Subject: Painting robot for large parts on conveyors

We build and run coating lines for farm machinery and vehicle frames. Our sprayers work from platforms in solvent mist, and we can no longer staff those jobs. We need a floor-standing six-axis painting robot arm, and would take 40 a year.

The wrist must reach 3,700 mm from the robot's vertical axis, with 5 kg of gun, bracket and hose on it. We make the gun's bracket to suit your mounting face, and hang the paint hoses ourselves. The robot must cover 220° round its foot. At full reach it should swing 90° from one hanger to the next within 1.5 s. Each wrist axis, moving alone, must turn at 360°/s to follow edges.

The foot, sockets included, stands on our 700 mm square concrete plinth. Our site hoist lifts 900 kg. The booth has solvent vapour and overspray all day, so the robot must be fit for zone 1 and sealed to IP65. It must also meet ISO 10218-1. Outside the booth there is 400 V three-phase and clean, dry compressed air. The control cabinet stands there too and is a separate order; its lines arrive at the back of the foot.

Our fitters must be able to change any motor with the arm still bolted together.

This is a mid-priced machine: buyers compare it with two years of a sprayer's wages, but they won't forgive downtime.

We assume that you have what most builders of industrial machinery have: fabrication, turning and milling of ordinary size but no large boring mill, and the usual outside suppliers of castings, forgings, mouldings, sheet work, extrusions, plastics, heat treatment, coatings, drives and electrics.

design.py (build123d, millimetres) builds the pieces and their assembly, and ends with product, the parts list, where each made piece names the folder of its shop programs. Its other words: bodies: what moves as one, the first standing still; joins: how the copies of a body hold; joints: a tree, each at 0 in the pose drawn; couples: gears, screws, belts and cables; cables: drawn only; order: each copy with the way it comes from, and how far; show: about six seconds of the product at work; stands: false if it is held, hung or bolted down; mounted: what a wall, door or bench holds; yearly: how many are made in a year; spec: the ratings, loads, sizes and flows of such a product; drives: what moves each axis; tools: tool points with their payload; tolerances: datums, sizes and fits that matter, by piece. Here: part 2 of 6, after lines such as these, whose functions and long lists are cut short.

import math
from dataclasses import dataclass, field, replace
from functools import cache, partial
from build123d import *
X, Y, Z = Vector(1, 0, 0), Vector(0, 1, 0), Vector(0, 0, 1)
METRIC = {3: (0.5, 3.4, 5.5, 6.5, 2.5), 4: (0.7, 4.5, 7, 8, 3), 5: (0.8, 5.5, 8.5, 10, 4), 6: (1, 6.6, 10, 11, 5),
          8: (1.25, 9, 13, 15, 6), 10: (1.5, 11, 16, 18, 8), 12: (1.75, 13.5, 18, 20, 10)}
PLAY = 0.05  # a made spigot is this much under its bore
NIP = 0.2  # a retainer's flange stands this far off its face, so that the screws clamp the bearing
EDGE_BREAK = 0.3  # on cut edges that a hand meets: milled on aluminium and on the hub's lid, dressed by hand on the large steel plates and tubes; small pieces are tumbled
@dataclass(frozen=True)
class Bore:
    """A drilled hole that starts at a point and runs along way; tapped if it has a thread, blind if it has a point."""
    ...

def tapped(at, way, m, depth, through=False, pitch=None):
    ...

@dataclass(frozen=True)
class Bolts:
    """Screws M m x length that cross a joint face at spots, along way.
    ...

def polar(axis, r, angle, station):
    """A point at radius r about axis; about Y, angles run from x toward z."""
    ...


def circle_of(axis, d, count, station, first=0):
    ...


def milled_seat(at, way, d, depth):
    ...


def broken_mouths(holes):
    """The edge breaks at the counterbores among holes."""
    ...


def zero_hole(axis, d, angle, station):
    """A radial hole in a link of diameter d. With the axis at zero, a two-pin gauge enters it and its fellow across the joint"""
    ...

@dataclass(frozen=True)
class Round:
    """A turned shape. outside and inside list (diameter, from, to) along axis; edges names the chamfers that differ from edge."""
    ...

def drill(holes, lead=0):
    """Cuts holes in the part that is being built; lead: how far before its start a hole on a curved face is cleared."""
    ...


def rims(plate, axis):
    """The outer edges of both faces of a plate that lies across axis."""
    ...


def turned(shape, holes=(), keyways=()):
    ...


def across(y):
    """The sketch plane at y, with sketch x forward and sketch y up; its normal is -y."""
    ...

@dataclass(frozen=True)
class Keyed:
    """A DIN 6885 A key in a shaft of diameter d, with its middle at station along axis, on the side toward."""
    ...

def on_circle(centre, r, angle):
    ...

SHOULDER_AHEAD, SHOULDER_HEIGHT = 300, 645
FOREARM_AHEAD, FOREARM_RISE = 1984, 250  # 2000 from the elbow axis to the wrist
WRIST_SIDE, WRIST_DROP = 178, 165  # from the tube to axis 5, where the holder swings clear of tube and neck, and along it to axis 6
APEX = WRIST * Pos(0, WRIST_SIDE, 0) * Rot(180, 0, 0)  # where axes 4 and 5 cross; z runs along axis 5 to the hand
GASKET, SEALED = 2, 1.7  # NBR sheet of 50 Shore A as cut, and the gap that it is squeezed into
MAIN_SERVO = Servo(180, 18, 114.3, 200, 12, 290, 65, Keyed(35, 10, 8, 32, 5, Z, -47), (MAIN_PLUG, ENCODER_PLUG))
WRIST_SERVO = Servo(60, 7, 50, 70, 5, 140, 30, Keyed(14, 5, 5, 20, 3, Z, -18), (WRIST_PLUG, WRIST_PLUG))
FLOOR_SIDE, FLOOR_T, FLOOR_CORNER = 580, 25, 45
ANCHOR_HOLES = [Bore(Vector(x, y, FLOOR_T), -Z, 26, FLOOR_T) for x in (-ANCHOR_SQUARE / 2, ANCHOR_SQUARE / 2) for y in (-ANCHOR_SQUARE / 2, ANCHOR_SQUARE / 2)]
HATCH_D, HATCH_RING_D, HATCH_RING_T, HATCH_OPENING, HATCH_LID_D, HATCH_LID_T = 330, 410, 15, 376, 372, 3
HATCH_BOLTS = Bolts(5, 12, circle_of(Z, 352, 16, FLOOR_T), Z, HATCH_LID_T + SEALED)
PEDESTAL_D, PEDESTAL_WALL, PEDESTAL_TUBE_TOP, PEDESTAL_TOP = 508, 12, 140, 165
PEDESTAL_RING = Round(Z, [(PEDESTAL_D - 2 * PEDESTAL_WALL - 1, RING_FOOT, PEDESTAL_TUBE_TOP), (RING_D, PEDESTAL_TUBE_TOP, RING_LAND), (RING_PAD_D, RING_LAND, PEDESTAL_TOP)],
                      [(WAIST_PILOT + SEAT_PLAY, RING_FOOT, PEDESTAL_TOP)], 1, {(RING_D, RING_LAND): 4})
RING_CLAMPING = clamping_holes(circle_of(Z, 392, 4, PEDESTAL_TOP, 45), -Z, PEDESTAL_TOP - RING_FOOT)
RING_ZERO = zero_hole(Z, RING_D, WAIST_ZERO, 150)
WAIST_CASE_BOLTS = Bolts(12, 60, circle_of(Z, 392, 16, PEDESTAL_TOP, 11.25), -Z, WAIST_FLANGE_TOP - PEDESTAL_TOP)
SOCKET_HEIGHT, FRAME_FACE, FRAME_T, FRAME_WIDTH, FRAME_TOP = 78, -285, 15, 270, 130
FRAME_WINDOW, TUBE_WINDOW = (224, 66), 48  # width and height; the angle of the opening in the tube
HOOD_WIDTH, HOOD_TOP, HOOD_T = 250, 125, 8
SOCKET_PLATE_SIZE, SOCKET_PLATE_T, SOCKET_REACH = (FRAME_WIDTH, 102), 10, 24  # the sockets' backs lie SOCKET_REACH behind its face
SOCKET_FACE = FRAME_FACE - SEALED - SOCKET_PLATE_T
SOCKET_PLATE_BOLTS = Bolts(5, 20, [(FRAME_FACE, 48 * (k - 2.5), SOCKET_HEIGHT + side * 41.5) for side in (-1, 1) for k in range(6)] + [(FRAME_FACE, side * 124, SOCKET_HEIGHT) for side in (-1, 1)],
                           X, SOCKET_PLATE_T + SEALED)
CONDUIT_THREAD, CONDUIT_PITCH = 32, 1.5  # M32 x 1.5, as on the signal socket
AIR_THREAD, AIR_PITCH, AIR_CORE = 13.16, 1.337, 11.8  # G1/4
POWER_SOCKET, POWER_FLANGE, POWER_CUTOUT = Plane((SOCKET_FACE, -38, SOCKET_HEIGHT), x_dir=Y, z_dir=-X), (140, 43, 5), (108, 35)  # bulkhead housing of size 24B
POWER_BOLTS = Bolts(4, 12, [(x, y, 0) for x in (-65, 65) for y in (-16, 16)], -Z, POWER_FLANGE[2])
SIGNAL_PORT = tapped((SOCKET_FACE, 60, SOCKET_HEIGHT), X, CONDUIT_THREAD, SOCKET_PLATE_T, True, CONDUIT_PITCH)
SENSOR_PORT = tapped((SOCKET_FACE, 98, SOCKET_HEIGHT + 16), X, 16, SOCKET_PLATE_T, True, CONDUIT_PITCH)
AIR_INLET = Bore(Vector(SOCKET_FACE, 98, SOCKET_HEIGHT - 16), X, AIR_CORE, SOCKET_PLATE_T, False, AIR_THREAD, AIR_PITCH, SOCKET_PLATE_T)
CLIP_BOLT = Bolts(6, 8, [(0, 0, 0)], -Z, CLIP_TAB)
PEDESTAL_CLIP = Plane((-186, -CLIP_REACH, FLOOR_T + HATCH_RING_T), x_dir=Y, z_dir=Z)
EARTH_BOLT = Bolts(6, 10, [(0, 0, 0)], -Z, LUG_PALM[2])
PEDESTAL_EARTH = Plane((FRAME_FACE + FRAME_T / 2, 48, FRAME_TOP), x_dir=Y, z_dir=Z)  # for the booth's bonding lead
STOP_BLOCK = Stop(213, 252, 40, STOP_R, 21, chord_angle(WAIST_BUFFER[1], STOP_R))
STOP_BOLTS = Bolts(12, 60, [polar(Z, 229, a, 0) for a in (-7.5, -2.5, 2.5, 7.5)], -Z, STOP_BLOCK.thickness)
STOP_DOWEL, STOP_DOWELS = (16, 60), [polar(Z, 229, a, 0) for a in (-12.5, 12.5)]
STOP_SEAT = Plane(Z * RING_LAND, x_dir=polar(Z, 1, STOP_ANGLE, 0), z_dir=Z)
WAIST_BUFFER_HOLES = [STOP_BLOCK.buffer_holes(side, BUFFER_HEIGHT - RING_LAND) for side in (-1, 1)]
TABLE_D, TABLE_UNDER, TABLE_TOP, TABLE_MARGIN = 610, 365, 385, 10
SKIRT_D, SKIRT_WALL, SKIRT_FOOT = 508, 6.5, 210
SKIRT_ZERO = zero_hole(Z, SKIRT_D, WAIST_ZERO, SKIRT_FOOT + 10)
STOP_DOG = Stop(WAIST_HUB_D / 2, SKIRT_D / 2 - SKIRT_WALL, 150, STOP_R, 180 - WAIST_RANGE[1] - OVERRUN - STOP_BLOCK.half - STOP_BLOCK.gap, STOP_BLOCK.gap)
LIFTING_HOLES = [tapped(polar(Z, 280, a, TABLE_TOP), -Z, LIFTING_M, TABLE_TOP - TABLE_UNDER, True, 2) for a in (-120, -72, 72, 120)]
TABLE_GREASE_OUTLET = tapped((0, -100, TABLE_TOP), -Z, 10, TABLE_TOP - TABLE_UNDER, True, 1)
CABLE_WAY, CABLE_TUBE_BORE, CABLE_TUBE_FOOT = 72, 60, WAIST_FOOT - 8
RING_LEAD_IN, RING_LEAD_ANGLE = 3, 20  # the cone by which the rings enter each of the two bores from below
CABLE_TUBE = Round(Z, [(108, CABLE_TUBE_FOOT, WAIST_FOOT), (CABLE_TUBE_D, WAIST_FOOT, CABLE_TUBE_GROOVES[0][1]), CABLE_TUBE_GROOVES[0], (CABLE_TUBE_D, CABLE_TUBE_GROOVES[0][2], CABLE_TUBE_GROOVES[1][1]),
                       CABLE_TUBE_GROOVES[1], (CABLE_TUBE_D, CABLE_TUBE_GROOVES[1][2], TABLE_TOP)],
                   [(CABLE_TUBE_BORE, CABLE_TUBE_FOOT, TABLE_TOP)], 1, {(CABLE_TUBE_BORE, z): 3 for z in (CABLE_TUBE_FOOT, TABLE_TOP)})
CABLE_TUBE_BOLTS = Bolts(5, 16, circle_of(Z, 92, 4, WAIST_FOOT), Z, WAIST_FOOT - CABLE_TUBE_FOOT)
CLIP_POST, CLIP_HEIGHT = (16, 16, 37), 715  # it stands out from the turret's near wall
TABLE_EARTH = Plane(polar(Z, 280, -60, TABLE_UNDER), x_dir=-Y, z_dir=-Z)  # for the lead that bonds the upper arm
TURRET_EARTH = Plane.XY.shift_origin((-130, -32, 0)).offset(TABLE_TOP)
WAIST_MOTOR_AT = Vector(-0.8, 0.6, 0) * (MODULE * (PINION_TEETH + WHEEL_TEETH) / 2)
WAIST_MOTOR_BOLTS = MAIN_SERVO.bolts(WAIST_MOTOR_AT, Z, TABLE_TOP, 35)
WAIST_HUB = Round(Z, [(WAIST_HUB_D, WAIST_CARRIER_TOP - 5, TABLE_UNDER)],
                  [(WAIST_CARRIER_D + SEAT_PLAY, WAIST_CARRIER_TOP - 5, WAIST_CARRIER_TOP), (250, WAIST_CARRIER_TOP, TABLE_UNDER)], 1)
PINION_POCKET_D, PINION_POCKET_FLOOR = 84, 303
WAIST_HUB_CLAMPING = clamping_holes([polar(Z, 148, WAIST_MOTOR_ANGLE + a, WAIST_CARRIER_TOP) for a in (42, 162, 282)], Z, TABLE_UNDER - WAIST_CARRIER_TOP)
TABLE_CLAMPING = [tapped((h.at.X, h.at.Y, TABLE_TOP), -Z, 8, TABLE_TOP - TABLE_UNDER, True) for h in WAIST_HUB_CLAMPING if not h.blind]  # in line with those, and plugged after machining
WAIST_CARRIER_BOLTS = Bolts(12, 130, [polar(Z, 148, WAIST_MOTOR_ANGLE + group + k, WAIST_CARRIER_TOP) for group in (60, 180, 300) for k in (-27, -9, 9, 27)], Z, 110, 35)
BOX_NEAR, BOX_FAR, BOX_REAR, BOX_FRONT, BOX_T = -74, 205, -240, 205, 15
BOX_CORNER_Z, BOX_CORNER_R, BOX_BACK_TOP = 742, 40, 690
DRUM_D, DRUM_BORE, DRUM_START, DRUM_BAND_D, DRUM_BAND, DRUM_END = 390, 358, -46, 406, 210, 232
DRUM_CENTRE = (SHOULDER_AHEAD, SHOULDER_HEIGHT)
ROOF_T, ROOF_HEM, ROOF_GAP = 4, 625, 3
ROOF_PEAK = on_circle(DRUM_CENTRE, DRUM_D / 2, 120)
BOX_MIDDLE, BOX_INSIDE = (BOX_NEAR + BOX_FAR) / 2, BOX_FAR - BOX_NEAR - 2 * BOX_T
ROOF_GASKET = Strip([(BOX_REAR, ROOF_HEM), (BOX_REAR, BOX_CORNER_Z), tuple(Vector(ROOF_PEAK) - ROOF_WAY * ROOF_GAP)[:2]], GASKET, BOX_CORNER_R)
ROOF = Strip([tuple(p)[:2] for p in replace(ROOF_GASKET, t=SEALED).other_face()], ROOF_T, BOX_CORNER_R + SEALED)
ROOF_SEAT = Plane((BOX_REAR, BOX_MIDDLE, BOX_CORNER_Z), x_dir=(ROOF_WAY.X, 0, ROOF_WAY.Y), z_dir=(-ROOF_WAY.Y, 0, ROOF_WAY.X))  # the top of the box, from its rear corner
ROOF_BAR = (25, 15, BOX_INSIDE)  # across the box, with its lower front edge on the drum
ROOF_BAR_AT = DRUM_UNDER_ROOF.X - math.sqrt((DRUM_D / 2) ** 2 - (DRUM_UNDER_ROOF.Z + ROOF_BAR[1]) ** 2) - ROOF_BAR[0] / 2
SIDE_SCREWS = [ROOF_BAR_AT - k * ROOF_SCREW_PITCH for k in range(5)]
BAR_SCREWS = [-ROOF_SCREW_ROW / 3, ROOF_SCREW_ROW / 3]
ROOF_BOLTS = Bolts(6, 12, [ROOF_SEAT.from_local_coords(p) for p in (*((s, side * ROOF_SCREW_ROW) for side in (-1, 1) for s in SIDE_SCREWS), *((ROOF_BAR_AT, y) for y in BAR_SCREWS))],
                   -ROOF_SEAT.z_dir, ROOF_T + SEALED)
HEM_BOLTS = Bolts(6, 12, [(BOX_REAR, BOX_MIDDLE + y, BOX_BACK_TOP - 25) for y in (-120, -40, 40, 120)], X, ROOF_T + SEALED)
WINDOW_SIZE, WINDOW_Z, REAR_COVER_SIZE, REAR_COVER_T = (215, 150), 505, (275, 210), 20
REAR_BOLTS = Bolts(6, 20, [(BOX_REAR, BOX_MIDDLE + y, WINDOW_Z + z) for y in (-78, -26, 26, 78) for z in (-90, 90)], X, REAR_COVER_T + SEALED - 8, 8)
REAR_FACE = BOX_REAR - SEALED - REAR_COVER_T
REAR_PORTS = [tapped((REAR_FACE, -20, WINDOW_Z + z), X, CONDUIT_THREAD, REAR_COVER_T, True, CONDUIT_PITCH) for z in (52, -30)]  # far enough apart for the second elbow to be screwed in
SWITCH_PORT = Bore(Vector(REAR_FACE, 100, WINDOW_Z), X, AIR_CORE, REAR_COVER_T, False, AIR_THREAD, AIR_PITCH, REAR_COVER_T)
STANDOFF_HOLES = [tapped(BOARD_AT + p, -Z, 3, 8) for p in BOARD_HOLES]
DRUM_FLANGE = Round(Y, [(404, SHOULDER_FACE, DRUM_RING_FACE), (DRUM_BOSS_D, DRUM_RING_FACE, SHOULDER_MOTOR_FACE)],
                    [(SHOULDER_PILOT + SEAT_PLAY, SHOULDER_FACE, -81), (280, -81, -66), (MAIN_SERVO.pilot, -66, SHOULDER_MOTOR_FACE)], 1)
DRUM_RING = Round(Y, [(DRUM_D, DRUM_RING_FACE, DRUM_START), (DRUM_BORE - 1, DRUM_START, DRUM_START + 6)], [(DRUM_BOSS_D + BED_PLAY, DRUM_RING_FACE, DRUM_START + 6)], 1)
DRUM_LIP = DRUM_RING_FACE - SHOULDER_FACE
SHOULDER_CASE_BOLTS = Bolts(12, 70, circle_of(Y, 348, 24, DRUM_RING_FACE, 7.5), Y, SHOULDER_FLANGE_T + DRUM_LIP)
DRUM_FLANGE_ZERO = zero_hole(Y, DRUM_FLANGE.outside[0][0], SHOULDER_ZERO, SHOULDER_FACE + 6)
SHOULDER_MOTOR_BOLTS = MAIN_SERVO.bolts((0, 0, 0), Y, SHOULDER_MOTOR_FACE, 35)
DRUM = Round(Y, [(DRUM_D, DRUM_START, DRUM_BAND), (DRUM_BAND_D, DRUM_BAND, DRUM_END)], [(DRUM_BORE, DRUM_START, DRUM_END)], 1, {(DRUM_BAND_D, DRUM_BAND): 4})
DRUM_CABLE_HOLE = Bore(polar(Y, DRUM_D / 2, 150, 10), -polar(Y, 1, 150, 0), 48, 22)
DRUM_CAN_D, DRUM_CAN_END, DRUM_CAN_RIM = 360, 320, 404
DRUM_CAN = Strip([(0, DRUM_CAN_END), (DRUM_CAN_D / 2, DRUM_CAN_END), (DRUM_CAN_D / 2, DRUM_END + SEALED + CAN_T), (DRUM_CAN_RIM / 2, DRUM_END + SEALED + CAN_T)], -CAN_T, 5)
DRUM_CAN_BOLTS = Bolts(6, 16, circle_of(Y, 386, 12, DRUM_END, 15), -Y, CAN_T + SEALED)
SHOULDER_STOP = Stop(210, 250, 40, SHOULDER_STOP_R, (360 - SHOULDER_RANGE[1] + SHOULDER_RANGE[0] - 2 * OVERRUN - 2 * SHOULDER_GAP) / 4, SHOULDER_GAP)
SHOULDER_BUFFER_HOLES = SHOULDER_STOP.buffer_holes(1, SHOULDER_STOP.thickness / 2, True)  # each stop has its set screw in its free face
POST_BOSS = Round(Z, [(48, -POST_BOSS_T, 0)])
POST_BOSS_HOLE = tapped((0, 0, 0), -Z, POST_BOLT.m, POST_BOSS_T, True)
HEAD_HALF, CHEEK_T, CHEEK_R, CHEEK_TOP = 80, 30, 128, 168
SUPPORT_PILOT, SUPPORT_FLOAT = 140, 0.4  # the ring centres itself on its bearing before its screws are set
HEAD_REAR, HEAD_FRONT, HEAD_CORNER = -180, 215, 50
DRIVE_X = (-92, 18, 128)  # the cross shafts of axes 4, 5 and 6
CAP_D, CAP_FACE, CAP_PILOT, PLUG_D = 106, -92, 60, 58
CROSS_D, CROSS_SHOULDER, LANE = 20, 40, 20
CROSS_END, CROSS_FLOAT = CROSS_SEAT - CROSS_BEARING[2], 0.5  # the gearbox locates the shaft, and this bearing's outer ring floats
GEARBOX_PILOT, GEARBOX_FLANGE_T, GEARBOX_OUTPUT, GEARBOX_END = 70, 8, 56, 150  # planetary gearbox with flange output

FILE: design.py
DRIVE_SEATS = {-1: CAP_PILOT + SUPPORT_FLOAT, 1: GEARBOX_PILOT + PLAY}  # the widths of the slots in the head's two flanks; the cap centres itself on its shaft
WRIST_MOTOR = Plane(Y * GEARBOX_END, x_dir=Z, z_dir=Y).location
WRIST_MOTOR_BOLTS = WRIST_SERVO.bolts((0, 0, 0), Y, GEARBOX_END, 16)
CROSS_BOLTS = Bolts(5, 16, circle_of(Y, 38, 6, GEARBOX_OUTPUT), Y, 8)

END_GAP = 0.5  # a shaft ends this far short of its stack, so that the screw in its end clamps the stack
CROSS_SHAFT = Round(Y, [(CROSS_D, CROSS_END + END_GAP, CROSS_SHOULDER), (26, CROSS_SHOULDER, GEARBOX_OUTPUT - CROSS_BOLTS.grip),
                        (50, GEARBOX_OUTPUT - CROSS_BOLTS.grip, GEARBOX_OUTPUT), (20 - PLAY, GEARBOX_OUTPUT, GEARBOX_OUTPUT + 4)])
STACK_BOLT = Bolts(6, 16, [Y * (CROSS_END + END_GAP)], Y, 2.5 + END_GAP, washer=(6.4, 26, 2.5))
CROSS_KEY = Keyed(CROSS_D, 6, 6, 32, 3.5, Y, -LANE)
CROSS_KEYWAY = replace(CROSS_KEY, length=2 * LANE + CROSS_KEY.length, station=CROSS_SHOULDER - 2 * LANE)  # one shaft serves all three drives
SPACER = Round(Y, [(26, -LANE, 0)], [(CROSS_D + 0.1, -LANE, 0)], 0.3)
LANES = [Pos(0, CROSS_SHOULDER - k * LANE, 0) for k in range(5)]  # on each cross shaft the pulley takes two of them, and spacers the others
BELT_PITCH, PULLEY_TEETH, PULLEY_FLANGE, PULLEY_MARGIN = 10, 25, 83, 2
BELT_LANES = [(4, 36), (-18, -2), (-36, -24)]  # from and to, for axes 4, 5 and 6
PULLEY_LANES = [(a - PULLEY_MARGIN, b + PULLEY_MARGIN) for a, b in BELT_LANES]
PULLEY_R = PULLEY_TEETH * BELT_PITCH / (2 * math.pi)
BELT_STRETCH = 1  # between the centres, to the nearest mm

OVAL_R, OVAL_X, OVAL_END, OVAL_WALL, OVAL_RIM_T, OVAL_EDGE, OVAL_DRAFT = 70, (DRIVE_X[0] - 3, DRIVE_X[2] + 3), 348, 6, 12, 24, 1.2
OVAL_FOOT = HEAD_HALF + SEALED
OVAL_SEAT_T, OVAL_SEAT_D, OVAL_SEAT_OUT = OVAL_RIM_T - 1.5, 63, 24  # under each screw's head the rim's back is milled flat, from the side
OVAL_RIM_CHAMFER = OVAL_RIM_T - OVAL_SEAT_T + EDGE_BREAK  # on the rim's back, deep enough to break the seats' edges too
OVAL_BOLTS = Bolts(6, 25, [(200, HEAD_HALF, 65), (200, HEAD_HALF, -65), (-165, HEAD_HALF, -65), (-153, HEAD_HALF, 61)], -Y, OVAL_SEAT_T + SEALED)
OVAL_SEAT_ANGLES = (90, -90, -90, 125)  # from each screw to the middle of its seat, which lies beyond the rim's edge
OVAL_SEATS = [(Vector(p) + Y * OVAL_BOLTS.grip, polar(Y, 1, angle, 0)) for p, angle in zip(OVAL_BOLTS.spots, OVAL_SEAT_ANGLES)]


def oval_port(x, y, angle):
    """A point on the oval can's top (angle 90) or rear (180), and the way into its wall."""
    out = polar(Y, math.cos(math.radians(OVAL_DRAFT)), angle, math.sin(math.radians(OVAL_DRAFT)))
    return X * x + polar(Y, OVAL_R - (y - OVAL_FOOT) * math.tan(math.radians(OVAL_DRAFT)), angle, y), -out


OVAL_PORT = tapped(*oval_port((DRIVE_X[1] + DRIVE_X[2]) / 2, 160, 90), CONDUIT_THREAD, OVAL_WALL + 1, True, CONDUIT_PITCH)
OVAL_VENT = Bore(*oval_port(OVAL_X[0], 220, 180), AIR_CORE, OVAL_WALL + 1, False, AIR_THREAD, AIR_PITCH, OVAL_WALL + 1)
OVAL_VENT_SEAT = OVAL_WALL + 0.7  # where the valve's shoulder meets the hollow side of the wall

# ---------------------------------------------------------------- Forearm

TUBE_D, TUBE_WALL = 127, 4
TUBE_BORE, TUBE_SEAT_D = TUBE_D - 2 * TUBE_WALL, TUBE_D + 0.4
COLLAR_D, COLLAR_FLANGE, COLLAR_PILOT = 160, 14, 126
# Without its packing the forearm slides back on its pilot, and the belts go over their pulleys' flanges. Two jack screws push it out, and slotted half rings
# fill the gap from each side. Each drive is then drawn back in its slots by a spring balance, with 200, 500 and 100 N, and screwed tight: that takes up the
# error in its belt's length. The shims go in last, one from each side, and bring the strands to 1140, 800 and 480 N; the peak torques need 630, 570 and 250.
PACKING_T, SHIM_T, PACKING_APART = 10, 1.2, 12
COLLAR_GAP = PACKING_T + SHIM_T
COLLAR_START = HEAD_FRONT + COLLAR_GAP
TUBE_START, TUBE_END = COLLAR_START + 75, FOREARM_AHEAD - 130
COLLAR_END = TUBE_START + 4  # its lip centres the tube
# The tube is butt-welded to the collar through its whole wall: by TIG from the collar's mouth, into a bevel in the bore, and dressed flush there.
# The fillet on the lip closes the seam outside, and its toe is blended into the tube
COLLAR_BEVEL = 3
COLLAR = Round(X, [(COLLAR_PILOT - PLAY, HEAD_FRONT - 8, COLLAR_START), (COLLAR_D, COLLAR_START, COLLAR_START + COLLAR_FLANGE), (132, COLLAR_START + COLLAR_FLANGE, COLLAR_END)],
               [(TUBE_BORE, HEAD_FRONT - 8, TUBE_START), (TUBE_SEAT_D, TUBE_START, COLLAR_END)], 0.8, {(TUBE_BORE, TUBE_START): COLLAR_BEVEL})
COLLAR_CIRCLE, JACK_M, JACK_LENGTH = 144, 8, 25
COLLAR_BOLTS = Bolts(6, 30, circle_of(X, COLLAR_CIRCLE, 8, HEAD_FRONT, 22.5), -X, COLLAR_GAP + COLLAR_FLANGE - 7, 7)
JACK_HOLES = [tapped(p, X, JACK_M, COLLAR_FLANGE, True) for p in circle_of(X, COLLAR_CIRCLE, 2, COLLAR_START, 90)]

BARREL_D, BARREL_NEAR, BARREL_FAR, BARREL_ROOM_D, BARREL_ROOM_END, BARREL_MOUTH = 134, -60, 62, 110, 42, 116
NECK_END, NECK_D, NECK_SOCKET = TUBE_END - FOREARM_AHEAD, 138, 15  # the tube stands in the neck's socket
# The neck that flows from the tube into the barrel: x, half width, half height, fullness
NECK = [(NECK_END - NECK_SOCKET, NECK_D / 2, NECK_D / 2, 2), (-105, 66, 68, 2.15), (-60, 58, 65.5, 2.7), (-15, 54, 64.5, 3)]
NECK_ROOM = [(NECK_END, 58, 58, 2), (-100, 54, 56, 2.1), (-60, 44, 52, 2.4), (-15, 38, 50, 2.6)]
BELT_WAY = (84, 97, 12)  # width, height and corner of the cored way that lies 4.5 mm and more off the belts
PITCH_BEARING, PITCH_SEAL, PITCH_SHOULDER_D = (70, 100, 13), (80, 100, 8), 92  # crossed roller bearing and seal of axis 4
PITCH_SEAT = BARREL_FAR - 2 - PITCH_BEARING[2]
RETAINER_END = BARREL_FAR + 10
PITCH_RETAINER = Round(Y, [(PITCH_BEARING[1] - PLAY, BARREL_FAR - 2, BARREL_FAR + NIP), (126, BARREL_FAR + NIP, RETAINER_END)],
                       [(PITCH_SHOULDER_D, BARREL_FAR - 2, RETAINER_END - PITCH_SEAL[2]), (PITCH_SEAL[1], RETAINER_END - PITCH_SEAL[2], RETAINER_END)])
RETAINER_BOLTS = Bolts(4, 14, circle_of(Y, 113, 8, BARREL_FAR, 22.5), -Y, 5.5, 4.5)
PITCH_ZERO = 270
BARREL_ZERO = zero_hole(Y, BARREL_D, PITCH_ZERO, BARREL_FAR - 8)
SMALL_BEARING = (15, 32, 9)  # 6002
TAIL_SHOULDER = PULLEY_LANES[2][0] - 3
TAIL_SEAT = TAIL_SHOULDER - SMALL_BEARING[2]
WRIST_LID_FACE, LID_SCREW_Y, LID_GROOVE_D = BARREL_NEAR - 8, BARREL_NEAR + 7, BARREL_MOUTH - 3
WRIST_LID = Round(Y, [(BARREL_D, WRIST_LID_FACE, BARREL_NEAR), (BARREL_MOUTH - PLAY, BARREL_NEAR, LID_SCREW_Y - 3), (LID_GROOVE_D, LID_SCREW_Y - 3, LID_SCREW_Y + 3),
                      (BARREL_MOUTH - PLAY, LID_SCREW_Y + 3, LID_SCREW_Y + 6), (44, LID_SCREW_Y + 6, TAIL_SHOULDER)],
                  [(26, TAIL_SEAT - 8, TAIL_SEAT - 1), (SMALL_BEARING[1], TAIL_SEAT - 1, TAIL_SHOULDER)], edges={(BARREL_D, WRIST_LID_FACE): 1.5})
LID_SEAT_END, LID_SCREW_LENGTH, LID_PLUG_LENGTH = LID_SCREW_Y + 8, 10, WRIST_LID.inside[0][1] - WRIST_LID_FACE
LID_PLUG_HOLE = tapped(Y * WRIST_LID_FACE, Y, 12, LID_PLUG_LENGTH, True)
LID_PULLER_HOLES = [tapped(p, Y, 5, 8) for p in circle_of(Y, 48, 2, WRIST_LID_FACE, 45)]
LID_SCREW_HOLES = [tapped(polar(Y, BARREL_D / 2, a, LID_SCREW_Y), -polar(Y, 1, a, 0), 5, (BARREL_D - BARREL_MOUTH) / 2 + 0.2, True) for a in (0, 100, 260)]

# ---------------------------------------------------------------- Wrist


@dataclass(frozen=True)
class Mitre:
    """A stock mitre gear, bored to order. The apex of its cone is the origin; it lies along +z, first tooth toward +x; bores lists (diameter, from, to)."""
    module: float
    teeth: int
    face: float
    hub: float
    bores: list

    @property
    def front(self):
        return self.bores[0][1]

    @property
    def back(self):
        return self.bores[-1][2]


# The gears run in conductive grease. Each is clamped to its shaft against a shim, which is chosen to set the mesh
GEAR_SHIM_T, MITRE_BACKLASH = 0.5, 0.04
SMALL_MITRE = Mitre(2, 20, 8, 20, [(SMALL_BEARING[0], 14, 36)])
GEAR_KEY = Keyed(SMALL_BEARING[0], 5, 5, 20, 3, Z, 25.75)
GEAR_SHIM = (SMALL_BEARING[0], 20, GEAR_SHIM_T)
SMALL_NOSE = SMALL_MITRE.front + END_GAP  # where its shaft ends
GEAR_BOLT = Bolts(5, 16, [Z * SMALL_NOSE], Z, 2 + END_GAP, washer=(5.3, 20, 2))
NOSE_FACE = SMALL_MITRE.back + GEAR_SHIM_T  # from an apex to the bearing behind a small gear
NOSE_SEAT = NOSE_FACE + SMALL_BEARING[2]  # and to the shoulder behind that bearing
YAW_BEARING, YAW_SEAL, YAW_SHOULDER_D, YAW_FACE = (50, 80, 13), (60, 80, 8), 72, 52  # crossed roller bearing and seal of axis 5
MITRE_FLANGE, MITRE_CIRCLE = NOSE_SEAT + 4, 41  # a large gear is screwed to its shaft's end, and holds that bearing against the shaft's spigot
LARGE_MITRE = Mitre(2.5, 30, 12, 58, [(28, 31, NOSE_FACE), (SMALL_BEARING[1], NOSE_FACE, MITRE_FLANGE), (YAW_BEARING[0], MITRE_FLANGE, YAW_FACE - GEAR_SHIM_T)])
MITRE_GRIP, MITRE_SPIGOT_D = 14, SMALL_BEARING[1] - 0.5
SHAFT_MITRE_BOLTS = Bolts(4, 20, circle_of(Y, MITRE_CIRCLE, 8, WRIST_SIDE - MITRE_FLANGE), -Y, MITRE_GRIP, MITRE_FLANGE - LARGE_MITRE.front - MITRE_GRIP)
SPINDLE_MITRE_BOLTS = replace(SHAFT_MITRE_BOLTS, length=25, spots=circle_of(Z, MITRE_CIRCLE, 8, MITRE_FLANGE + NIP), way=Z, grip=MITRE_GRIP + NIP)
ON_PITCH = Pos(0, WRIST_SIDE, 0) * Rot(90, 0, 0)  # a gear on axis 4, in the wrist's frame
ON_LINK = Pos(0, 0, WRIST_DROP) * Rot(180, 0, 0)  # the lower gear on axis 5
ON_TOOL = Rot(0, 90, 0)
LINK = APEX * Rot(0, 0, 180 / SMALL_MITRE.teeth)

ELBOW_BASE, ELBOW_BASE_D, ELBOW_NOSE, ELBOW_NOSE_D, ELBOW_PILOT_D, CARTRIDGE_D = WRIST_SIDE - 60, 128, 82, 110, 90, 94
# The wrist's elbow: circles on planes that fan about its crotch, as angle, nearest and farthest distance from the crotch
ELBOW_SKIN = [(0, ELBOW_NOSE - ELBOW_BASE_D / 2, ELBOW_NOSE + ELBOW_BASE_D / 2), (15, 15, 142), (30, 11.5, 135), (45, 8.5, 127.5), (60, 6.5, 121), (75, 5.3, 116.5),
              (90, WRIST_SIDE - ELBOW_BASE - ELBOW_NOSE_D / 2, WRIST_SIDE - ELBOW_BASE + ELBOW_NOSE_D / 2)]
ELBOW_ROOM = [(0, 43, 121), (15, 36, 122), (30, 29, 120), (45, 24, 116), (60, 21, 110), (75, 20.5, 103), (90, 21, 99)]
GEAR_ROOM_D, GEAR_ROOM_DEPTH = 84, 33  # bored clear for the large gears, to this far from the apex
YAW_SEAT = YAW_FACE + YAW_BEARING[2]
CARTRIDGE_ROOM, CARTRIDGE_START, CARTRIDGE_END = 44, YAW_FACE + NIP, ELBOW_NOSE + 8
YAW_CARTRIDGE = Round(Z, [(CARTRIDGE_D - PLAY, CARTRIDGE_START, ELBOW_NOSE), (104, ELBOW_NOSE, CARTRIDGE_END)],
                      [(YAW_BEARING[1], CARTRIDGE_START, YAW_SEAT), (YAW_SHOULDER_D, YAW_SEAT, CARTRIDGE_END - YAW_SEAL[2]), (YAW_SEAL[1], CARTRIDGE_END - YAW_SEAL[2], CARTRIDGE_END)])
CLAMP_RING_T = 4  # it clamps the yaw bearing's outer ring
CLAMP_RING_BOLTS = Bolts(3, 10, circle_of(Z, 87, 8, CARTRIDGE_START, 22.5), Z, CLAMP_RING_T + NIP)
YAW_ZERO = 120
CARTRIDGE_ZERO = zero_hole(Z, YAW_CARTRIDGE.outside[-1][0], YAW_ZERO, (ELBOW_NOSE + CARTRIDGE_END) / 2)
CARTRIDGE_SCREW_Z, CARTRIDGE_SCREW_R, CARTRIDGE_SCREW_LENGTH, CARTRIDGE_SCREW_HEAD = 73.5, ELBOW_NOSE_D / 2 - 0.8, 16, 11.2
CARTRIDGE_SCREWS = [(polar(Z, CARTRIDGE_SCREW_R, a, CARTRIDGE_SCREW_Z), -polar(Z, 1, a, 0)) for a in (0, 180, 240, 300)]
CARTRIDGE_HOLES = [tapped(at + way * (CARTRIDGE_SCREW_R - CARTRIDGE_D / 2), way, 5, (CARTRIDGE_D - YAW_SHOULDER_D) / 2 + 0.2, True) for at, way in CARTRIDGE_SCREWS]
SINK_ABOVE = 3  # a countersink in the cast skin is measured this far above the screw's head
ELBOW_SCREW_HOLES = [Bore(Vector(p.X, WRIST_SIDE - p.Y, -p.Z), Vector(way.X, -way.Y, 0), METRIC[5][1], 8 + SINK_ABOVE, cone=CARTRIDGE_SCREW_HEAD + 2 * SINK_ABOVE)
                     for p, way in ((at - way * SINK_ABOVE, way) for at, way in CARTRIDGE_SCREWS)]

# The seals of axes 4 and 5 run on hardened sleeves. Each sleeve is clamped with its bearing's inner ring, by the pulley or the gear
PITCH_PULLEY_END, PITCH_FLANGE, PITCH_SPIGOT_D = PULLEY_LANES[0][0], RETAINER_END + 1, 42
PITCH_SLEEVE_SPAN, YAW_SLEEVE_SPAN = (PITCH_SEAT + PITCH_BEARING[2], PITCH_FLANGE), (YAW_SEAT, CARTRIDGE_END + 1)
PITCH_SLEEVE = Round(Y, [(PITCH_SEAL[0], *PITCH_SLEEVE_SPAN)], [(PITCH_BEARING[0], *PITCH_SLEEVE_SPAN)])
YAW_SLEEVE = Round(Z, [(YAW_SEAL[0], *YAW_SLEEVE_SPAN)], [(YAW_BEARING[0], *YAW_SLEEVE_SPAN)])
PULLEY_BEARING, MIDDLE_BEARING, MIDDLE_SEAT = (30, 47, 9), (35, 47, 7), ELBOW_BASE - 15  # the yaw shaft runs on a 6906 in the pitch pulley and a 6807 in the spindle
PULLEY_BEARING_FACE = 15  # the yaw pulley's hub reaches this far into the pitch pulley
PULLEY_SEAT, MIDDLE_END = PULLEY_BEARING_FACE + PULLEY_BEARING[2], MIDDLE_SEAT + MIDDLE_BEARING[2]
PULLEY_SHIM, MIDDLE_SHIM, YAW_SHIM = ((d, outside, GEAR_SHIM_T) for d, outside in ((PULLEY_BEARING[0], 35), (MIDDLE_BEARING[0], 39), (YAW_BEARING[0], 62)))
PITCH_SPINDLE = Round(Y, [(PITCH_SPIGOT_D - PLAY, PITCH_SEAT - 6, PITCH_SEAT + NIP), (PITCH_BEARING[0], PITCH_SEAT + NIP, PITCH_FLANGE), (ELBOW_BASE_D, PITCH_FLANGE, ELBOW_BASE), (ELBOW_PILOT_D - PLAY, ELBOW_BASE, ELBOW_BASE + 4)],
                      [(MIDDLE_BEARING[0] + 2, PITCH_SEAT - 6, MIDDLE_SEAT - 2), (42, MIDDLE_SEAT - 2, MIDDLE_SEAT), (MIDDLE_BEARING[1], MIDDLE_SEAT, MIDDLE_END), (76, MIDDLE_END, ELBOW_BASE + 4)])
PITCH_PULLEY_BOLTS = Bolts(4, 50, circle_of(Y, 57, 8, PITCH_SEAT + NIP), Y, PITCH_SEAT + NIP - PITCH_PULLEY_END - 4.5, 4.5)
SPINDLE_BOLTS = Bolts(6, 25, circle_of(Y, 108, 4, ELBOW_BASE, 45), Y, 14, ELBOW_BASE - PITCH_FLANGE - 14)
PITCH_SPINDLE_ZERO = zero_hole(Y, ELBOW_BASE_D, PITCH_ZERO, PITCH_FLANGE + 8)
YAW_PULLEY_END = PULLEY_BEARING_FACE - 26
YAW_NUT, YAW_PITCH = (PULLEY_BEARING[0], 45, 7), 1.5  # KM6
YAW_TAIL, YAW_THREAD_END = YAW_PULLEY_END - YAW_NUT[2] - 1, YAW_PULLEY_END + 2.5
YAW_FLANGE, YAW_NOSE = (WRIST_SIDE - MITRE_FLANGE - 14, WRIST_SIDE - MITRE_FLANGE), WRIST_SIDE - NOSE_SEAT - PLAY
SHAFT_MIDDLE_D = 17  # of the roll shaft and the link shaft between their bearings
YAW_SHAFT = Round(Y, [(PULLEY_BEARING[0], YAW_TAIL, PULLEY_SEAT + GEAR_SHIM_T), (MIDDLE_BEARING[0], PULLEY_SEAT + GEAR_SHIM_T, MIDDLE_END + GEAR_SHIM_T), (MIDDLE_SHIM[1], MIDDLE_END + GEAR_SHIM_T, YAW_FLANGE[0]),
                      (YAW_BEARING[0], *YAW_FLANGE), (MITRE_SPIGOT_D, YAW_FLANGE[1], YAW_NOSE)], [(SHAFT_MIDDLE_D + 1, YAW_TAIL, YAW_NOSE - 2), (26, YAW_NOSE - 2, YAW_NOSE)])
YAW_KEY = Keyed(PULLEY_BEARING[0], 8, 7, 22, 4, Y, YAW_PULLEY_END + 14)
ROLL_SHOULDER = YAW_TAIL - 1
ROLL_SHAFT = Round(Y, [(SMALL_BEARING[0], TAIL_SEAT + END_GAP, ROLL_SHOULDER), (SHAFT_MIDDLE_D, ROLL_SHOULDER, WRIST_SIDE - NOSE_SEAT), (SMALL_BEARING[0], WRIST_SIDE - NOSE_SEAT, WRIST_SIDE - SMALL_NOSE)], edge=0.3)
ROLL_KEY = replace(GEAR_KEY, axis=Y, station=(TAIL_SHOULDER + ROLL_SHOULDER) / 2)
LINK_SHAFT = Round(Z, [(SMALL_BEARING[0], SMALL_NOSE, NOSE_SEAT), (SHAFT_MIDDLE_D, NOSE_SEAT, WRIST_DROP - NOSE_SEAT), (SMALL_BEARING[0], WRIST_DROP - NOSE_SEAT, WRIST_DROP - SMALL_NOSE)], edge=0.3)
ROLL_SHAFT_KEYS = [ROLL_KEY, replace(GEAR_KEY, axis=Y, station=WRIST_SIDE - GEAR_KEY.station)]
LINK_SHAFT_KEYS = [GEAR_KEY, replace(GEAR_KEY, station=WRIST_DROP - GEAR_KEY.station)]

HAND_NECK, HAND_NECK_D, HAND_PILOT = CARTRIDGE_END + 13, 98, 60
YAW_SPINDLE = Round(Z, [(MITRE_SPIGOT_D, NOSE_SEAT + PLAY, MITRE_FLANGE + NIP), (YAW_BEARING[0], MITRE_FLANGE + NIP, YAW_SLEEVE_SPAN[1]), (HAND_NECK_D, YAW_SLEEVE_SPAN[1], HAND_NECK),
                        (HAND_PILOT - PLAY, HAND_NECK, HAND_NECK + 4), (42, HAND_NECK + 4, WRIST_DROP - NOSE_FACE)],
                    [(27, NOSE_SEAT + PLAY, WRIST_DROP - NOSE_SEAT - END_GAP), (SMALL_BEARING[1], WRIST_DROP - NOSE_SEAT - END_GAP, WRIST_DROP - NOSE_FACE)])
YAW_SPINDLE_ZERO = zero_hole(Z, HAND_NECK_D, YAW_ZERO, HAND_NECK - 6)
HAND_BOLTS = Bolts(5, 16, circle_of(Z, 80, 6, HAND_NECK, 30), Z, 6.5, 5.5)
HAND_D, HAND_REAR, HAND_FRONT, HAND_CROWN, HAND_DOME, HAND_WAIST_D, HAND_BLEND = 92, -50, 50, 110, 26, 80, 3
HAND_ROOM_D, HAND_NECK_CORE, HAND_NOSE_CORE, HAND_THROAT = 68, 54, 42, 48
TOOL_BEARING, TOOL_SEAL, TOOL_SEAT = (30, 55, 10), (45, 62, 7), 39
TOOL_WASHER = Round(X, [(37, NOSE_FACE, TOOL_SEAT)], [(SMALL_BEARING[0] + PLAY, NOSE_FACE, TOOL_SEAT)], 0.3)  # through it the gear clamps the bearing's inner ring
TOOL_RETAINER_END = HAND_FRONT + 10
TOOL_RETAINER = Round(X, [(TOOL_BEARING[1] - PLAY, TOOL_SEAT + TOOL_BEARING[2], HAND_FRONT + NIP), (88, HAND_FRONT + NIP, TOOL_RETAINER_END)],
                      [(HAND_THROAT, TOOL_SEAT + TOOL_BEARING[2], TOOL_RETAINER_END - TOOL_SEAL[2]), (TOOL_SEAL[1], TOOL_RETAINER_END - TOOL_SEAL[2], TOOL_RETAINER_END)], edges={(88, TOOL_RETAINER_END): 1.5})
TOOL_BOLTS = Bolts(4, 14, circle_of(X, 74, 6, HAND_FRONT), -X, 5.5, 4.5)
HOLDER_BACK, HOLDER_FACE, HOLDER_WIDTH, HOLDER_TOP, HOLDER_BOTTOM = 64, 92, 62, -34, 44
TOOL_D, TOOL_FLAT, TOOL_FLAT_LENGTH = 40, 18, 14
TOOL_SHOULDER = TOOL_SEAT + TOOL_BEARING[2]
TOOL_TRACK = (TOOL_SEAL[0], TOOL_SHOULDER + 2.5, HOLDER_BACK)  # the seal runs on it, and the holder seats against its end
TOOL_SHAFT = Round(X, [(SMALL_BEARING[0], SMALL_NOSE, TOOL_SEAT + NIP), (TOOL_BEARING[0], TOOL_SEAT + NIP, TOOL_SHOULDER), (38, TOOL_SHOULDER, TOOL_TRACK[1]), TOOL_TRACK,
                       (TOOL_D, HOLDER_BACK, HOLDER_FACE + 1)], edges={(TOOL_D, HOLDER_FACE + 1): 1})
TOOL_KEY = replace(GEAR_KEY, axis=X, toward=-Z)
ROLL_ZERO = 270
RETAINER_ZERO, HOLDER_ZERO = zero_hole(X, TOOL_RETAINER.outside[-1][0], ROLL_ZERO, HAND_FRONT + 4), zero_hole(X, -2 * HOLDER_TOP, ROLL_ZERO, HOLDER_BACK + 6)
HOLDER_MIDDLE, HOLDER_BORE = (HOLDER_BACK + HOLDER_FACE) / 2, TOOL_D + PLAY
HOLDER_SCREW_LENGTH = 45
HOLDER_SCREW_HOLE = tapped((HOLDER_MIDDLE, 0, HOLDER_BOTTOM), -Z, 10, HOLDER_BOTTOM - TOOL_D / 2 + 1, True)
GUN_PLATE_T = 4
GUN_BOLTS = Bolts(6, 12, [(HOLDER_MIDDLE, HOLDER_WIDTH / 2, z) for z in (-24, 32)], -Y, GUN_PLATE_T)
# The gun's bracket goes on the holder's free side, on two M6 screws and two dowels of 5, and its earth lead on an M5 screw
GUN_SEAT = [*(tapped((HOLDER_MIDDLE, -HOLDER_WIDTH / 2, z), Y, 6, 12) for _, _, z in GUN_BOLTS.spots),
            *(Bore(Vector(HOLDER_MIDDLE, -HOLDER_WIDTH / 2, z), Y, 5, 8, blind=True, reamed=True) for z in (-12, 20)), tapped((HOLDER_FACE - 8, 0, HOLDER_TOP), Z, 5, 8)]


# ================================================================ Pedestal


def floor_outline():
    with BuildSketch() as outline:
        RectangleRounded(FLOOR_SIDE, FLOOR_SIDE, FLOOR_CORNER)
        Circle(HATCH_OPENING / 2, mode=Mode.SUBTRACT)
        with Locations(*[(hole.at.X, hole.at.Y) for hole in ANCHOR_HOLES]):
            Circle(ANCHOR_HOLES[0].d / 2, mode=Mode.SUBTRACT)
    return outline.sketch


def make_floor_plate():
    with BuildPart() as plate:
        extrude(floor_outline(), FLOOR_T)
        chamfer(rims(plate, Axis.Z), EDGE_BREAK)
    return plate.part


HATCH_RING_HOLES = HATCH_BOLTS.tapped() + CLIP_BOLT.on(PEDESTAL_CLIP).tapped()


def make_hatch_ring():
    return tube(Plane.XY.offset(FLOOR_T), HATCH_RING_D, (HATCH_RING_D - HATCH_D) / 2, HATCH_RING_T, HATCH_RING_HOLES)


def disc(plane, outer, inner, thickness, bolts):
    """A flat ring or lid with the clearance holes of bolts."""
    with BuildPart() as piece:
        with BuildSketch(plane):
            Circle(outer / 2)
            if inner:
                Circle(inner / 2, mode=Mode.SUBTRACT)
            screw_holes(plane, bolts)
        extrude(amount=thickness)
    return piece.part


def screw_holes(plane, bolts):
    """Cuts the clearance holes of bolts from the sketch that is being drawn on plane."""
    with Locations(*[tuple(plane.to_local_coords(Vector(p)))[:2] for p in bolts.spots]):
        Circle(METRIC[bolts.m][1] / 2, mode=Mode.SUBTRACT)


def make_hatch_lid():
    return disc(Plane.XY.offset(FLOOR_T - HATCH_BOLTS.grip), HATCH_LID_D, 0, HATCH_LID_T, HATCH_BOLTS)


def make_hatch_gasket():
    return disc(Plane.XY.offset(FLOOR_T - GASKET), HATCH_LID_D, HATCH_D + 4, GASKET, HATCH_BOLTS)


def tube(plane, d, wall, length, holes=()):
    with BuildPart() as piece:
        with BuildSketch(plane):
            Circle(d / 2)
            Circle(d / 2 - wall, mode=Mode.SUBTRACT)
        extrude(amount=length)
        if holes:
            drill(holes, lead=1)
    return piece.part


def make_pedestal_tube():
    """Rolled from plate, with the opening to the connector box."""
    with BuildPart() as shell:
        add(tube(Plane.XY.offset(FLOOR_T), PEDESTAL_D, PEDESTAL_WALL, PEDESTAL_TUBE_TOP - FLOOR_T))
        chamfer(shell.faces().sort_by(Axis.Z)[-1].outer_wire().edges(), EDGE_BREAK)
        with BuildSketch(Plane.XY.offset(SOCKET_HEIGHT)):
            Polygon((0, 0), *[on_circle((0, 0), PEDESTAL_D, 180 + side * TUBE_WINDOW / 2) for side in (-1, 1)], align=None)
        extrude(amount=FRAME_WINDOW[1] / 2, both=True, mode=Mode.SUBTRACT)
    return shell.part


PEDESTAL_RING_HOLES = [*WAIST_CASE_BOLTS.tapped(), *STOP_BOLTS.on(STOP_SEAT).tapped(), RING_ZERO,
                       *(Bore(STOP_SEAT.from_local_coords(p), -Z, STOP_DOWEL[0], STOP_DOWEL[1] - STOP_BLOCK.thickness + 2, blind=True, reamed=True) for p in STOP_DOWELS)]


def make_pedestal_ring():
    return turned(PEDESTAL_RING, RING_CLAMPING + PEDESTAL_RING_HOLES)


def frame_outline():
    with BuildSketch() as outline:
        with Locations((0, FLOOR_T)):
            Rectangle(FRAME_WIDTH, FRAME_TOP - FLOOR_T, align=(Align.CENTER, Align.MIN))
        with Locations((0, SOCKET_HEIGHT)):
            RectangleRounded(*FRAME_WINDOW, 6, mode=Mode.SUBTRACT)
    return outline.sketch


FRAME_HOLES = SOCKET_PLATE_BOLTS.tapped() + EARTH_BOLT.on(PEDESTAL_EARTH).tapped()


def make_connector_frame():
    with BuildPart() as frame:
        extrude(Plane.YZ.offset(FRAME_FACE) * frame_outline(), FRAME_T)
        drill(FRAME_HOLES)
    return frame.part


@cache
def make_connector_side():
    """From the frame to where its inner edge meets the tube."""
    length = -FRAME_FACE - FRAME_T - math.sqrt((PEDESTAL_D / 2) ** 2 - (HOOD_WIDTH / 2 - HOOD_T) ** 2)
    with BuildPart() as side:
        with Locations((FRAME_FACE + FRAME_T, 0, FLOOR_T)):
            Box(length, HOOD_T, HOOD_TOP - HOOD_T - FLOOR_T, align=(Align.MIN, Align.CENTER, Align.MIN))
    return side.part


def make_connector_top():
    with BuildPart() as top:
        with BuildSketch(Plane.XY.offset(HOOD_TOP - HOOD_T)):
            Rectangle(-FRAME_FACE - FRAME_T, HOOD_WIDTH, align=(Align.MAX, Align.CENTER))
            Circle(PEDESTAL_D / 2, mode=Mode.SUBTRACT)
            Rectangle(PEDESTAL_D / 2, HOOD_WIDTH, mode=Mode.SUBTRACT)
        extrude(amount=HOOD_T)
    return top.part


def socket_plate_outline(opening, y):
    with BuildSketch() as outline:
        with Locations((0, SOCKET_HEIGHT)):
            RectangleRounded(*SOCKET_PLATE_SIZE, 4)
        with Locations((y, SOCKET_HEIGHT)):
            RectangleRounded(*opening, 3, mode=Mode.SUBTRACT)
    return outline.sketch


SOCKET_PLATE_HOLES = [*SOCKET_PLATE_BOLTS.clear(SEALED), *POWER_BOLTS.on(POWER_SOCKET).tapped(SOCKET_PLATE_T), SIGNAL_PORT, SENSOR_PORT, AIR_INLET]


def make_connector_plate():
    with BuildPart() as plate:
        extrude(Plane.YZ.offset(SOCKET_FACE) * socket_plate_outline(POWER_CUTOUT, POWER_SOCKET.origin.Y), SOCKET_PLATE_T)
        drill(SOCKET_PLATE_HOLES)
    return plate.part


def make_connector_gasket():
    plane = Plane.YZ.offset(FRAME_FACE - GASKET)
    with BuildPart() as gasket:
        with BuildSketch(plane):
            add(socket_plate_outline(FRAME_WINDOW, 0))
            screw_holes(plane, SOCKET_PLATE_BOLTS)
        extrude(amount=GASKET)
    return gasket.part


def stop(sector, holes=()):
    with BuildPart() as piece:
        extrude(sector.outline(), sector.thickness, dir=Z)
        if holes:
            drill(holes)
    return piece.part

STOP_BLOCK_HOLES = [*STOP_BOLTS.clear(), *(Bore(p + Z * STOP_BLOCK.thickness, -Z, STOP_DOWEL[0], STOP_BLOCK.thickness, reamed=True) for p in STOP_DOWELS),
                    *(hole for end in WAIST_BUFFER_HOLES for hole in end)]


def make_stop_block():
    return stop(STOP_BLOCK, STOP_BLOCK_HOLES)


# ================================================================ Turret

TABLE_HOLES = [*WAIST_MOTOR_BOLTS.tapped(TABLE_TOP - TABLE_UNDER), *STANDOFF_HOLES, *LIFTING_HOLES, *TABLE_CLAMPING, TABLE_GREASE_OUTLET,
               *EARTH_BOLT.on(TURRET_EARTH).tapped(), *EARTH_BOLT.on(TABLE_EARTH).tapped()]
WAIST_MOTOR_SEAT = milled_seat(WAIST_MOTOR_AT + Z * TABLE_TOP, -Z, MAIN_SERVO.pilot, TABLE_TOP - TABLE_UNDER)


def ring_lead_in(z):
    return Solid.make_cone(CABLE_WAY / 2 + RING_LEAD_IN * math.tan(math.radians(RING_LEAD_ANGLE)), CABLE_WAY / 2, RING_LEAD_IN, Plane.XY.offset(z))


def table_outline(stock=0):
    with BuildSketch() as outline:
        Circle(TABLE_D / 2)
        with Locations((BOX_REAR - TABLE_MARGIN, 0)):
            RectangleRounded(-BOX_REAR, BOX_FAR + TABLE_MARGIN, TABLE_MARGIN, align=(Align.MIN, Align.MIN))
        Circle(CABLE_WAY / 2 - stock, mode=Mode.SUBTRACT)
        with Locations(WAIST_MOTOR_AT):
            Circle(MAIN_SERVO.pilot / 2 - stock, mode=Mode.SUBTRACT)
    return outline.sketch


def make_table():
    with BuildPart() as table:
        extrude(Pos(0, 0, TABLE_UNDER) * table_outline(), TABLE_TOP - TABLE_UNDER)
        chamfer(rims(table, Axis.Z), EDGE_BREAK)
        add(ring_lead_in(TABLE_UNDER), mode=Mode.SUBTRACT)
        drill([WAIST_MOTOR_SEAT, *TABLE_HOLES])
    return table.part


def make_skirt():
    with BuildPart() as skirt:
        add(tube(Plane.XY.offset(SKIRT_FOOT), SKIRT_D, SKIRT_WALL, TABLE_UNDER - SKIRT_FOOT, [SKIRT_ZERO]))
        chamfer(skirt.faces().sort_by(Axis.Z)[0].edges(), EDGE_BREAK)
    return skirt.part


def make_post_boss():
    return turned(POST_BOSS, [POST_BOSS_HOLE])


def make_cable_tube():
    return turned(CABLE_TUBE, CABLE_TUBE_BOLTS.clear())


def make_waist_hub():
    with BuildPart() as hub:
        add(WAIST_HUB.solid())
        with BuildSketch(Plane.XY.offset(PINION_POCKET_FLOOR)):
            with Locations(WAIST_MOTOR_AT):
                Circle(PINION_POCKET_D / 2)
        extrude(amount=TABLE_UNDER - PINION_POCKET_FLOOR, mode=Mode.SUBTRACT)
        drill(WAIST_HUB_CLAMPING + WAIST_CARRIER_BOLTS.tapped())
    return hub.part


def bar(size, holes=()):
    with BuildPart() as piece:
        Box(*size)
        if holes:
            drill(holes)
    return piece.part


CLIP_POST_HOLES = CLIP_BOLT.repeated([Z * CLIP_POST[2] / 2]).tapped()


def make_clip_post():
    return bar(CLIP_POST, CLIP_POST_HOLES)


def make_stop_dog():
    return stop(STOP_DOG)


@cache
def make_shoulder_stop():
    return stop(SHOULDER_STOP, SHOULDER_BUFFER_HOLES)


DRUM_UNDER = SHOULDER_HEIGHT - math.sqrt((DRUM_D / 2) ** 2 - (SHOULDER_AHEAD - BOX_FRONT) ** 2)
SIDE_HOLES = [replace(h, at=Vector(h.at.X, BOX_T / 2, h.at.Z)) for h in ROOF_BOLTS.tapped()[:len(SIDE_SCREWS)]]


def side_outline():
    with BuildSketch() as outline:
        with BuildLine():
            Polyline((BOX_REAR + BOX_T, TABLE_TOP), (BOX_FRONT, TABLE_TOP), (BOX_FRONT, DRUM_UNDER), ROOF_PEAK, (BOX_REAR, BOX_CORNER_Z),
                     (BOX_REAR, BOX_BACK_TOP), (BOX_REAR + BOX_T, BOX_BACK_TOP), close=True)
        make_face()
        fillet(outline.vertices().sort_by_distance((BOX_REAR, BOX_CORNER_Z))[0], BOX_CORNER_R)
        with Locations(DRUM_CENTRE):
            Circle(DRUM_D / 2, mode=Mode.SUBTRACT)
    return outline.sketch


@cache
def make_turret_side():
    with BuildPart() as side:
        extrude(across(0) * side_outline(), BOX_T, dir=Y)
        drill(SIDE_HOLES)
    return side.part


def make_turret_front():
    with BuildPart() as front:
        with BuildSketch(Plane.YZ.offset(BOX_FRONT - BOX_T)):
            with Locations((BOX_MIDDLE, TABLE_TOP)):
                Rectangle(BOX_INSIDE, DRUM_UNDER - TABLE_TOP, align=(Align.CENTER, Align.MIN))
        extrude(amount=BOX_T)
    return front.part


BACK_HOLES = REAR_BOLTS.tapped() + HEM_BOLTS.tapped()


def back_outline():
    with BuildSketch() as outline:
        with Locations((BOX_MIDDLE, TABLE_TOP)):
            Rectangle(BOX_FAR - BOX_NEAR, BOX_BACK_TOP - TABLE_TOP, align=(Align.CENTER, Align.MIN))
        with Locations((BOX_MIDDLE, WINDOW_Z)):
            RectangleRounded(*WINDOW_SIZE, 15, mode=Mode.SUBTRACT)
    return outline.sketch


def make_turret_back():
    with BuildPart() as back:
        extrude(Plane.YZ.offset(BOX_REAR) * back_outline(), BOX_T)
        chamfer(back.faces().sort_by(Axis.X)[0].outer_wire().edges().filter_by(Axis.Z), EDGE_BREAK)
        drill(BACK_HOLES)
    return back.part


ROOF_BAR_HOLES = replace(ROOF_BOLTS, spots=[(0, ROOF_BAR[1] / 2, z) for z in BAR_SCREWS], way=-Y).tapped()


def make_roof_bar():
    return bar(ROOF_BAR, ROOF_BAR_HOLES)


ROOF_OPENING = Vector(BOX_REAR, BOX_MIDDLE, BOX_BACK_TOP), ROOF_SEAT.from_local_coords((ROOF_BAR_AT - ROOF_BAR[0] / 2, 0))  # from the back plate to the bar


def make_roof_gasket():
    """Cut flat, and drawn as it lies round the corner of the box."""
    back, front = ROOF_OPENING
    with BuildPart() as gasket:
        extrude(across(BOX_NEAR) * ROOF_GASKET.section(), BOX_FAR - BOX_NEAR, dir=Y)
        with BuildSketch(across(BOX_MIDDLE)):
            corners = [back + X * BOX_T, back - X * BOX_T, ROOF_SEAT.from_local_coords((-BOX_T, 0, BOX_T)), front + ROOF_SEAT.z_dir * BOX_T, front - ROOF_SEAT.z_dir * BOX_T]
            Polygon(*[(p.X, p.Z) for p in corners[::-1]], align=None)
        extrude(amount=BOX_INSIDE / 2, both=True, mode=Mode.SUBTRACT)
        drill(ROOF_BOLTS.clear() + HEM_BOLTS.clear())
    return gasket.part


def make_roof():
    with BuildPart() as roof:
        extrude(across(BOX_NEAR) * ROOF.section(), BOX_FAR - BOX_NEAR, dir=Y)
        ends = roof.edges().filter_by(Axis.Y).sort_by(Axis.Z)
        chamfer([edge for edge in rims(roof, Axis.Y) if edge.length > 2 * ROOF_T] + [*ends[:2], ends[-1]], EDGE_BREAK)
        drill(ROOF_BOLTS.clear() + HEM_BOLTS.clear())
    return roof.part


def rear_outline():
    with BuildSketch() as outline:
        with Locations((BOX_MIDDLE, WINDOW_Z)):
            RectangleRounded(*REAR_COVER_SIZE, 12)
    return outline.sketch


REAR_COVER_HOLES = REAR_BOLTS.clear(SEALED) + REAR_PORTS + [SWITCH_PORT]


def make_rear_cover():
    with BuildPart() as cover:
        extrude(Plane.YZ.offset(REAR_FACE) * rear_outline(), REAR_COVER_T)
        chamfer(rims(cover, Axis.X), EDGE_BREAK)
        drill(REAR_COVER_HOLES + broken_mouths(REAR_COVER_HOLES))
    return cover.part


def make_rear_gasket():
    plane = Plane.YZ.offset(BOX_REAR - GASKET)
    with BuildPart() as gasket:
        with BuildSketch(plane):
            add(rear_outline())
            with Locations((BOX_MIDDLE, WINDOW_Z)):
                RectangleRounded(*WINDOW_SIZE, 15, mode=Mode.SUBTRACT)
            screw_holes(plane, REAR_BOLTS)
        extrude(amount=GASKET)
    return gasket.part


DRUM_FLANGE_HOLES = [*replace(SHOULDER_CASE_BOLTS, grip=DRUM_LIP).clear(), *SHOULDER_MOTOR_BOLTS.tapped(), DRUM_FLANGE_ZERO]


def make_drum_flange():
    return turned(DRUM_FLANGE, DRUM_FLANGE_HOLES)


def make_drum_ring():
    return turned(DRUM_RING, SHOULDER_CASE_BOLTS.tapped())


def make_drum():
    return turned(DRUM, DRUM_CAN_BOLTS.tapped() + [DRUM_CABLE_HOLE])


def spun(wall, bolts):
    with BuildPart() as can:
        revolve(wall.section(), Axis.Y)
        drill(bolts.clear(SEALED))
    return can.part


def make_drum_can():
    return spun(DRUM_CAN, DRUM_CAN_BOLTS)


def make_drum_gasket():
    return disc(across(DRUM_END + GASKET), DRUM_CAN_RIM, DRUM_CAN_D + 8, GASKET, DRUM_CAN_BOLTS)
